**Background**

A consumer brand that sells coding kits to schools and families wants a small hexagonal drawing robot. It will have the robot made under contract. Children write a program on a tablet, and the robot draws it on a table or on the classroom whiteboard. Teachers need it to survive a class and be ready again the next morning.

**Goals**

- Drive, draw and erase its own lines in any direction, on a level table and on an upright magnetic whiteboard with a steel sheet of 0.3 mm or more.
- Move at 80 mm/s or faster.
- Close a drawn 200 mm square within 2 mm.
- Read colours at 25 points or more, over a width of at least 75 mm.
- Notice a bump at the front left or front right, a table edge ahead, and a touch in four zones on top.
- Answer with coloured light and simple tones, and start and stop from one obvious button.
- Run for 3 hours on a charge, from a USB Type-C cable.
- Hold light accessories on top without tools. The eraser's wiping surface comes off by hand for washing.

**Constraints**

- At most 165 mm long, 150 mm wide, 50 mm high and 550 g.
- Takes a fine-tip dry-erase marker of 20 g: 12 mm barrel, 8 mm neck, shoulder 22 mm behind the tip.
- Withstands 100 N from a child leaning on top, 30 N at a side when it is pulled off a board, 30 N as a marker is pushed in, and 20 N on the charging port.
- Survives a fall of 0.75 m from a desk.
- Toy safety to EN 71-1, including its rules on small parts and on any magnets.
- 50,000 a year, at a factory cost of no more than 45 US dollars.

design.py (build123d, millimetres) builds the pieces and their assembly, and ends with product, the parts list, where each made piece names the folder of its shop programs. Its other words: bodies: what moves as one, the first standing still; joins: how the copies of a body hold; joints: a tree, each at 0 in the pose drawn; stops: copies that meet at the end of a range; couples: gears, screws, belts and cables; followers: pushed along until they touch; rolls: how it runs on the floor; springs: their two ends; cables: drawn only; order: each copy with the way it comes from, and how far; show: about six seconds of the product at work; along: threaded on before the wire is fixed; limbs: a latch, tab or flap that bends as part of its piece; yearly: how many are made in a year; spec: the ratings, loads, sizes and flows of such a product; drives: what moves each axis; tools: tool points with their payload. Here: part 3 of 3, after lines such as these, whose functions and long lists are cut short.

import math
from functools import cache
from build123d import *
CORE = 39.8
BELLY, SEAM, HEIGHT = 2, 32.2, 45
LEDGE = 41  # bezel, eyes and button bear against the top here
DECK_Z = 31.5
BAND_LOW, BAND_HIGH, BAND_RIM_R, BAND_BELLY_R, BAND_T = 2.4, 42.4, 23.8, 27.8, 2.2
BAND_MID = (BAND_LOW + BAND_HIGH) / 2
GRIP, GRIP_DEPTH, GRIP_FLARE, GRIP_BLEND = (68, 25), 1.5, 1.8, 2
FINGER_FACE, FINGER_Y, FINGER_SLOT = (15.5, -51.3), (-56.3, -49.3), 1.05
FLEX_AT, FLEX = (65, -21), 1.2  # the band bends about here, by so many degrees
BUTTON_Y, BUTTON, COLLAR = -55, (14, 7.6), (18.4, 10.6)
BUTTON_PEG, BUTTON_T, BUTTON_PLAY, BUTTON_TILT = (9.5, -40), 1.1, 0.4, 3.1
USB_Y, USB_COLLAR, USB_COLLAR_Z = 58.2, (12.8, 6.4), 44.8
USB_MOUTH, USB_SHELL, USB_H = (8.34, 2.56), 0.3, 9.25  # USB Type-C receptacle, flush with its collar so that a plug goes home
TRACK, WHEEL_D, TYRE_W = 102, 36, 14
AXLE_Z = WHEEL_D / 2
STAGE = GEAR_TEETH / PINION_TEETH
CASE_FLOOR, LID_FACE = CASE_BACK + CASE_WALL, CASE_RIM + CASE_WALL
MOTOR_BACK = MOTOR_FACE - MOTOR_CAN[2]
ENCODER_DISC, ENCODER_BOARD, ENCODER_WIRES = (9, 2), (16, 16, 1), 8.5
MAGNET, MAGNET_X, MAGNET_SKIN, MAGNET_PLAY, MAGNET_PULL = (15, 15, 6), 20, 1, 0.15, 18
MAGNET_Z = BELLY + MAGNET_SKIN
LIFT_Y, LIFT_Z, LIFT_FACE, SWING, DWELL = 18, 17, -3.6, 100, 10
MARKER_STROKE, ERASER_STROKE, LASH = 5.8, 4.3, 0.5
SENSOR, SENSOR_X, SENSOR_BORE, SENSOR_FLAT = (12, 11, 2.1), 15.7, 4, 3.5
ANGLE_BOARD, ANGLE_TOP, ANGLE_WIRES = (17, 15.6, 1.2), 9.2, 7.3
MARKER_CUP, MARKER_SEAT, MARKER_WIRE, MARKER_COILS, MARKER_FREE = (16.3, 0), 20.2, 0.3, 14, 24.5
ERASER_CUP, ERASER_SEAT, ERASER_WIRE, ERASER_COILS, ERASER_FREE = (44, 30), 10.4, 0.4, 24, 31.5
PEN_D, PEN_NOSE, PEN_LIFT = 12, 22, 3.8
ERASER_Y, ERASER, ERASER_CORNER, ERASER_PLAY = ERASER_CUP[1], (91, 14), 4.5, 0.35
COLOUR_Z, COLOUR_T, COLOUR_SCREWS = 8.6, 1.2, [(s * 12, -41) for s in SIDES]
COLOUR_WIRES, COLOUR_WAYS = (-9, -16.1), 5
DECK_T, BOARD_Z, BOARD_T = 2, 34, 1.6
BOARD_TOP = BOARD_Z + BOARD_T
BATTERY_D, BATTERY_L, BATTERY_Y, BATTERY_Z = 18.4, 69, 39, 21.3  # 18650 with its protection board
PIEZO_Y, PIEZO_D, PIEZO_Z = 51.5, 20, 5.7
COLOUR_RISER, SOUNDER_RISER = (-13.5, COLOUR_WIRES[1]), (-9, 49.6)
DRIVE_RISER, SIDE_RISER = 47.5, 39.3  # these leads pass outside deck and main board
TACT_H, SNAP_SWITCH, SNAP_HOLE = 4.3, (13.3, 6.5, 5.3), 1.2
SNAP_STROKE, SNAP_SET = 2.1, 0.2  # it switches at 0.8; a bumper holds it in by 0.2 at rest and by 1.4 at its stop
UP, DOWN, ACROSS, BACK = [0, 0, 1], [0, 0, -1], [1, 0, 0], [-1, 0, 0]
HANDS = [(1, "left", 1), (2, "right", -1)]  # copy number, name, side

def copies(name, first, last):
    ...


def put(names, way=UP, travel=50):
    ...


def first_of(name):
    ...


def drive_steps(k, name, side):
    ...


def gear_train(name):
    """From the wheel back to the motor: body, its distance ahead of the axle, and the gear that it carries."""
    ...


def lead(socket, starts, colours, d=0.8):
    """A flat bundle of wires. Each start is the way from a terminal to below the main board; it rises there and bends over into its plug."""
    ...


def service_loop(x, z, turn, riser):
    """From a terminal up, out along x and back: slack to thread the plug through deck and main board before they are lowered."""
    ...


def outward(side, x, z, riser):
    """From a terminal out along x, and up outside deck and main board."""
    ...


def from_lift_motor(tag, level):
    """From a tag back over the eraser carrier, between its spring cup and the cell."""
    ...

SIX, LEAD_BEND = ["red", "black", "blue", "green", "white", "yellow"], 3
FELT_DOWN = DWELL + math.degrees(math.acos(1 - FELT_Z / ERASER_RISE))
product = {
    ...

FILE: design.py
    # Welds are ultrasonic, and their melt ridges are left off; felt, foam, label and electrodes are self-adhesive
    "joins": [
        *[["Top cover-1", part, "stake"] for part in ("Bezel-1", "Nose button-1")],
        *[[eye, "Top cover-1", "weld"] for eye in ("Left eye-1", "Right eye-1")],
        *[[bar, "Bezel-1", "weld"] for bar in ("Side light bar-1", "Side light bar-2", "Front light bar-1", "Rear light bar-1")],
        *[[f"Light pipe-{k}", f"{name.title()} eye-1", "weld"] for k, name, _ in HANDS],
        *[[part, "Top cover-1", "glue"] for part in copies("Accessory magnet", 1, 10) + copies("Front electrode", 1, 2) + copies("Rear electrode", 1, 2)],
        *[[part, "Base-1", "glue"] for part in [*copies("Climbing magnet", 1, 2), "Sounder-1", "Label-1"]],
        *[[f"Magnet keeper-{k}", f"Climbing magnet-{k}", "glue"] for k in (1, 2)],
        *[join for k, _, _ in HANDS for join in (
            [f"Bush-{2 * k - 1}", f"Gear housing-{k}", "press"], [f"Bush-{2 * k}", f"Gear lid-{k}", "press"],
            [f"Motor pinion-{k}", f"Drive rotor-{k}", "press"], [f"Encoder magnet-{k}", f"Drive rotor-{k}", "press"],
            [f"Encoder board-{k}", f"Drive motor-{k}", "solder"], [f"Output gear-{k}", f"Axle-{k}", "press"],
            [f"Hub-{k}", f"Axle-{k}", "press"], [f"Tyre-{k}", f"Hub-{k}", "press"])],  # a tyre is stretched on and keyed
        ["Angle sensor-1", "Angle board-1", "solder"], ["Rocker-1", "Lift shaft-1", "press"],
        *[[f"Marker {part}-1", "Marker holder-1", how] for part, how in (("gripper", "press"), ("funnel", "weld"), ("collar", "press"), ("cap", "weld"))],
        *[join for k in (1, 2) for join in (["Eraser carrier-1", f"Pad magnet-{k}", "stake"], [f"Pad striker-{k}", "Eraser backing-1", "glue"],
                                            [f"Pad striker-{k}", f"Pad magnet-{k}", "magnet"])],
        ["Eraser felt-1", "Eraser backing-1", "glue"], ["Cell pad-1", "Deck-1", "glue"],
        *[[part, "Main board-1", "solder"] for part in ["USB socket-1", "Power switch-1", *copies("Bumper switch", 1, 2), *copies("Touch pin", 1, 4)]],
        *[join for kind, count in (("Six-way", 2), ("Five-way", 1), ("Three-way", 1), ("Two-way", 1), ("Sounder", 1), ("Cell", 1)) for k in range(1, count + 1)
          for join in ([f"{kind} socket-{k}", "Main board-1", "solder"], [f"{kind} plug-{k}", f"{kind} socket-{k}", "press"])],  # plugs hold by a latch or a detent
    ],
    "joints": [
        *[{"name": body, "type": "hinge", "on": "frame", "moves": body, "at": [side * (TRACK / 2 if "wheel" in body else CASE_FLOOR), -ahead, AXLE_Z], "axis": ACROSS}
          for _, name, side in HANDS for body, ahead, _ in gear_train(name)],
        {"name": "lift", "type": "hinge", "on": "frame", "moves": "rocker", "at": [LIFT_FACE, LIFT_Y, LIFT_Z], "axis": ACROSS, "range": [-SWING, SWING]},
        {"name": "marker", "type": "slide", "on": "frame", "moves": "marker", "at": [0, 0, LIFT_Z], "axis": DOWN, "range": [-LASH, MARKER_STROKE]},
        {"name": "eraser", "type": "slide", "on": "frame", "moves": "eraser", "at": [0, ERASER_Y, LIFT_Z], "axis": DOWN, "range": [-LASH, ERASER_STROKE]},
        *[{"name": f"{name} switch", "type": "slide", "on": "frame", "moves": f"{name} plunger", "range": [-SNAP_SET, SNAP_STROKE - SNAP_SET],
           "at": [side * FINGER_FACE[0], FINGER_FACE[1], BOARD_Z - SNAP_SWITCH[2] / 2], "axis": [-side, 1, 0]} for _, name, side in HANDS],
        {"name": "power switch", "type": "slide", "on": "frame", "moves": "power switch", "at": [0, BUTTON_Y, BOARD_TOP + TACT_H], "axis": DOWN, "range": [0, 0.25]},
    ],
    "limbs": [
        *[{"name": f"{name} bumper", "of": f"{name.title()} bumper-1", "box": [[min(0, side * 80), -80, 0], [max(0, side * 80), FLEX_AT[1], HEIGHT]],
           "at": [side * FLEX_AT[0], FLEX_AT[1], BAND_MID], "axis": [0, 0, -side], "range": [0, FLEX]} for _, name, side in HANDS],
        {"name": "nose button", "of": "Nose button-1", "box": [[-15, -70, BOARD_TOP], [15, BUTTON_PEG[1] - 3, HEIGHT + 1]],
         "at": [0, BUTTON_PEG[1] - 3, LEDGE - BUTTON_T / 2], "axis": ACROSS, "range": [0, BUTTON_TILT]},
    ],
    "followers": [
        *[{"joint": f"{name} switch", "between": [f"Bumper switch plunger-{k}", f"{name} bumper"], "toward": -1} for k, name, _ in HANDS],
        {"joint": "power switch", "between": ["Power switch button-1", "nose button"], "toward": -1},
        {"joint": "marker", "between": ["Marker holder-1", "Rocker-1"], "toward": 1},
        {"joint": "eraser", "between": ["Eraser carrier-1", "Rocker-1"], "toward": 1},
    ],
    "springs": [{"copy": f"{tool.title()} spring-{k}", "from": [tool, [side * x, y, seat]], "to": ["frame", [side * x, y, DECK_Z]]}
                for tool, (x, y), seat in (("marker", MARKER_CUP, MARKER_SEAT), ("eraser", ERASER_CUP, ERASER_SEAT)) for k, _, side in HANDS],
    "stops": [
        {"joint": "marker", "at": MARKER_STROKE, "between": ["Marker holder-1", "Base-1"]},
        {"joint": "marker", "at": -LASH, "between": ["Marker holder-1", "Deck-1"]},
        {"joint": "eraser", "at": ERASER_STROKE, "between": ["Eraser carrier-1", "Base-1"]},
        {"joint": "eraser", "at": -LASH, "between": ["Eraser carrier-1", "Deck-1"]},
    ],
    "couples": [{"follows": fast[0], "drive": slow[0], "ratio": -STAGE, "between": [f"{fast[2]}-{k}", f"{slow[2]}-{k}"]}
                for k, name, _ in HANDS for slow, fast in zip(gear_train(name), gear_train(name)[1:])],
    # Wheels: 181 to 1 at 72%. After the bridge's drop a wheel gives 0.1 N m at 90 mm/s, and climbs with 0.05 N m at the governed 107 mm/s.
    # The bridges' limits set the peaks: 0.9 A for a wheel; 0.45 A for the lift, whose springs ask 0.02 N m.
    "drives": [
        *[{"joint": f"{name} wheel", "by": [f"Drive motor-{k}", f"Drive rotor-{k}"], "rated": 0.1, "peak": 0.22, "speed": 340} for k, name, _ in HANDS],
        {"joint": "lift", "by": ["Lift motor-1", "Lift shaft-1"], "rated": 0.04, "peak": 0.12, "speed": 200},
    ],
    "tools": [{"on": "Marker holder-1", "at": [0, 0, PEN_LIFT], "payload_kg": 0.02}],
    "rolls": {"along": [0, -1, 0], "wheels": [[f"{name} wheel", f"Tyre-{k}"] for k, name, _ in HANDS]},
    # Rails:
    #   VBUS  5 V, from the USB-C socket past a surge suppressor to the charger, which gives 1 A for three hours and watches the cell's thermistor;
    #         it also closes the power latch, so that the cross shows charging and full on a robot that was off or flat
    #   PACK  3.7 V, from the protected cell (cell lead) through a resettable fuse: only the charger and the power latch
    #   VBAT  3.7 V, 0.8 A running, 3 A for moments, from the power latch: regulator, bridges, LEDs and their driver, colour board
    #   3V3   0.6 A, from the main board's regulator: radio controller, encoders, angle sensor, inertial, touch and Hall sensors
    #   3V3   0.6 A, from the colour board's own regulator: its controller, cells, lamps and cliff sensor
    # Loads and inputs:
    #   each wheel motor: one bridge of the first DRV8847, limited to 0.9 A; its encoder goes to the radio controller (drive lead, 6 wires, 1 A)
    #   lift motor: the second DRV8847, limited to 0.45 A (lift lead); its angle sensor goes to an analogue input (angle lead)
    #   colour cells, lamps and cliff sensor: the colour board's own controller (colour lead)
    #   an RGB LED for each light bar and a blue one for each eye: the IS31FL3218, whose sinks hold 12 mA until the cell is down to about 3.5 V
    #   sounder: a transistor on an output of the radio controller (sounder lead)
    #   bumper switches and touch pins stand on the main board
    #   no motor has a brake: at rest its bridge shorts it, but lets it coast as soon as the encoder shows that a hand turns the wheel
    #   nose button: through three diodes it closes the power latch, tells the radio controller, and pulls both bridges' enable low
    "cables": [
        *[wire for _, name, side in HANDS
          for wire in lead(f"{name} drive", 6 * [outward(side, MOTOR_BACK, AXLE_Z + ENCODER_WIRES, DRIVE_RISER)], SIX[::-side])],
        *lead("colour", COLOUR_WAYS * [service_loop(COLOUR_WIRES[0], COLOUR_Z + COLOUR_T, 15, COLOUR_RISER[0])], SIX),
        *lead("angle", 3 * [outward(1, SENSOR_X + ANGLE_BOARD[2], LIFT_Z + ANGLE_WIRES, SIDE_RISER)], ["red", "yellow", "black"]),
        *lead("lift", [from_lift_motor(4, 23.5), from_lift_motor(-4, 21.5)], SIX),
        *lead("sounder", [service_loop(x, PIEZO_Z + z, 12, SOUNDER_RISER[0]) for x, z in ((-5, 0.45), (-8.5, 0.2))], SIX),
        *lead("cell", 3 * [[((BATTERY_L / 2, BATTERY_Z + 2), ACROSS), ((SIDE_RISER, BATTERY_Z + 6.8), UP)]], ["red", "white", "black"], 1.2),
    ],
    "order": [
        first_of("Base-1"), put(["Cliff window-1", "Colour baffle-1"]), put("Colour board-1"), put(copies("Short screw", 1, 2)),
        put([*copies("Climbing magnet", 1, 2), "Sounder-1"]), put(copies("Magnet keeper", 1, 2)),
        {"group": "angle sensor", "steps": [first_of("Angle board-1"), put(["Angle sensor-1", "Angle rotor-1"], BACK, 10)]},
        {"group": "lift", "steps": [{"put": ["Lift motor-1", "Lift shaft-1"]}, put("Rocker-1", ACROSS, 15), put("@angle sensor", ACROSS, 15)]},
        {"group": "holder", "steps": [first_of("Marker holder-1"), *(put(f"Marker {part}-1", UP, 25) for part in ("gripper", "funnel", "collar", "cap"))]},
        {"group": "carrier", "steps": [first_of("Eraser carrier-1"), put(copies("Pad magnet", 1, 2), UP, 30)]},
        put("@lift"), put("@holder"), put("@carrier"), *[step for hand in HANDS for step in drive_steps(*hand)],
        put(["Cell-1", "Left bumper-1", "Right bumper-1"]), put([*copies("Marker spring", 1, 2), *copies("Eraser spring", 1, 2)]),
        {"group": "deck", "steps": [first_of("Deck-1"), put("Cell pad-1", DOWN, 20)]}, put("@deck"),
        {"group": "main board", "steps": [
            first_of("Main board-1"),
            put(["USB socket-1", *copies("Touch pin", 1, 4), *copies("Six-way socket", 1, 2), "Five-way socket-1", "Three-way socket-1", "Two-way socket-1",
                 "Sounder socket-1", "Cell socket-1"], UP, 15),
            put(["Power switch-1", "Power switch button-1"], UP, 15),
            *[put([f"Bumper switch-{k}", f"Bumper switch plunger-{k}"], DOWN, 15) for k, _, _ in HANDS]]},
        put("@main board"), put(copies("Long screw", 9, 12)), put(["Six-way plug-2", "Two-way plug-1"], BACK, 4),
        put(["Six-way plug-1", "Five-way plug-1", "Three-way plug-1", "Sounder plug-1"], ACROSS, 4), put("Cell plug-1", ACROSS, 6),
        {"group": "cross", "steps": [first_of("Bezel-1"), put([*copies("Side light bar", 1, 2), "Front light bar-1", "Rear light bar-1"], UP, 15)]},
        *[{"group": f"{name} eye", "steps": [first_of(f"{name.title()} eye-1"), put(f"Light pipe-{k}", DOWN, 15)]} for k, name, _ in HANDS],
        {"group": "top", "steps": [
            first_of("Top cover-1"), put([*copies("Accessory magnet", 1, 10), *copies("Front electrode", 1, 2), *copies("Rear electrode", 1, 2)], DOWN, 20),
            put("@cross", DOWN, 20), put("@left eye", DOWN, 20), put("@right eye", DOWN, 20), put("Nose button-1", DOWN, 20)]},
        put("@top"), put(copies("Case screw", 1, 4), DOWN),
        {"group": "eraser pad", "steps": [first_of("Eraser backing-1"), put(copies("Pad striker", 1, 2), DOWN, 10), put("Eraser felt-1", DOWN, 10)]},
        put("@eraser pad", DOWN, 15), put("Label-1", DOWN, 10),
    ],
    "show": [
        {"move": {"nose button": BUTTON_TILT}, "seconds": 0.3}, {"move": {"nose button": 0}, "light": True, "seconds": 0.3},
        {"move": {"lift": SWING}, "seconds": 0.5}, {"move": {"roll": 160}, "seconds": 1.6, "steady": True},
        {"move": {"left bumper": FLEX, "right bumper": FLEX}, "seconds": 0.2},
        {"move": {"lift": -FELT_DOWN, "left bumper": 0, "right bumper": 0}, "seconds": 0.8},
        {"move": {"roll": 0}, "seconds": 1.6, "steady": True}, {"move": {"lift": 0}, "seconds": 0.5},
    ],
    "spec": {"size": [134, 149, HEIGHT], "grams": 500, "volts": 3.7, "run_hours": 3,
             "loads": [{"on": "Top cover-1", "newtons": 100, "way": DOWN, "at": [28, 28, HEIGHT]},  # a child leans on it
                       {"on": "Left bumper-1", "newtons": 30, "way": UP, "at": [CORE + BAND_BELLY_R - GRIP_DEPTH, 20, BAND_MID]},  # pulled off the board
                       {"on": "USB socket-1", "newtons": 20, "way": DOWN, "at": [0, USB_Y, BOARD_TOP + USB_H]},
                       {"on": "Marker funnel-1", "newtons": 30, "way": DOWN, "at": [0, 0, PEN_LIFT + PEN_NOSE]},  # a marker is pushed home
                       *[{"on": f"Climbing magnet-{k}", "newtons": MAGNET_PULL, "way": DOWN, "at": [side * MAGNET_X, 0, MAGNET_Z]} for k, _, side in HANDS]]},
}
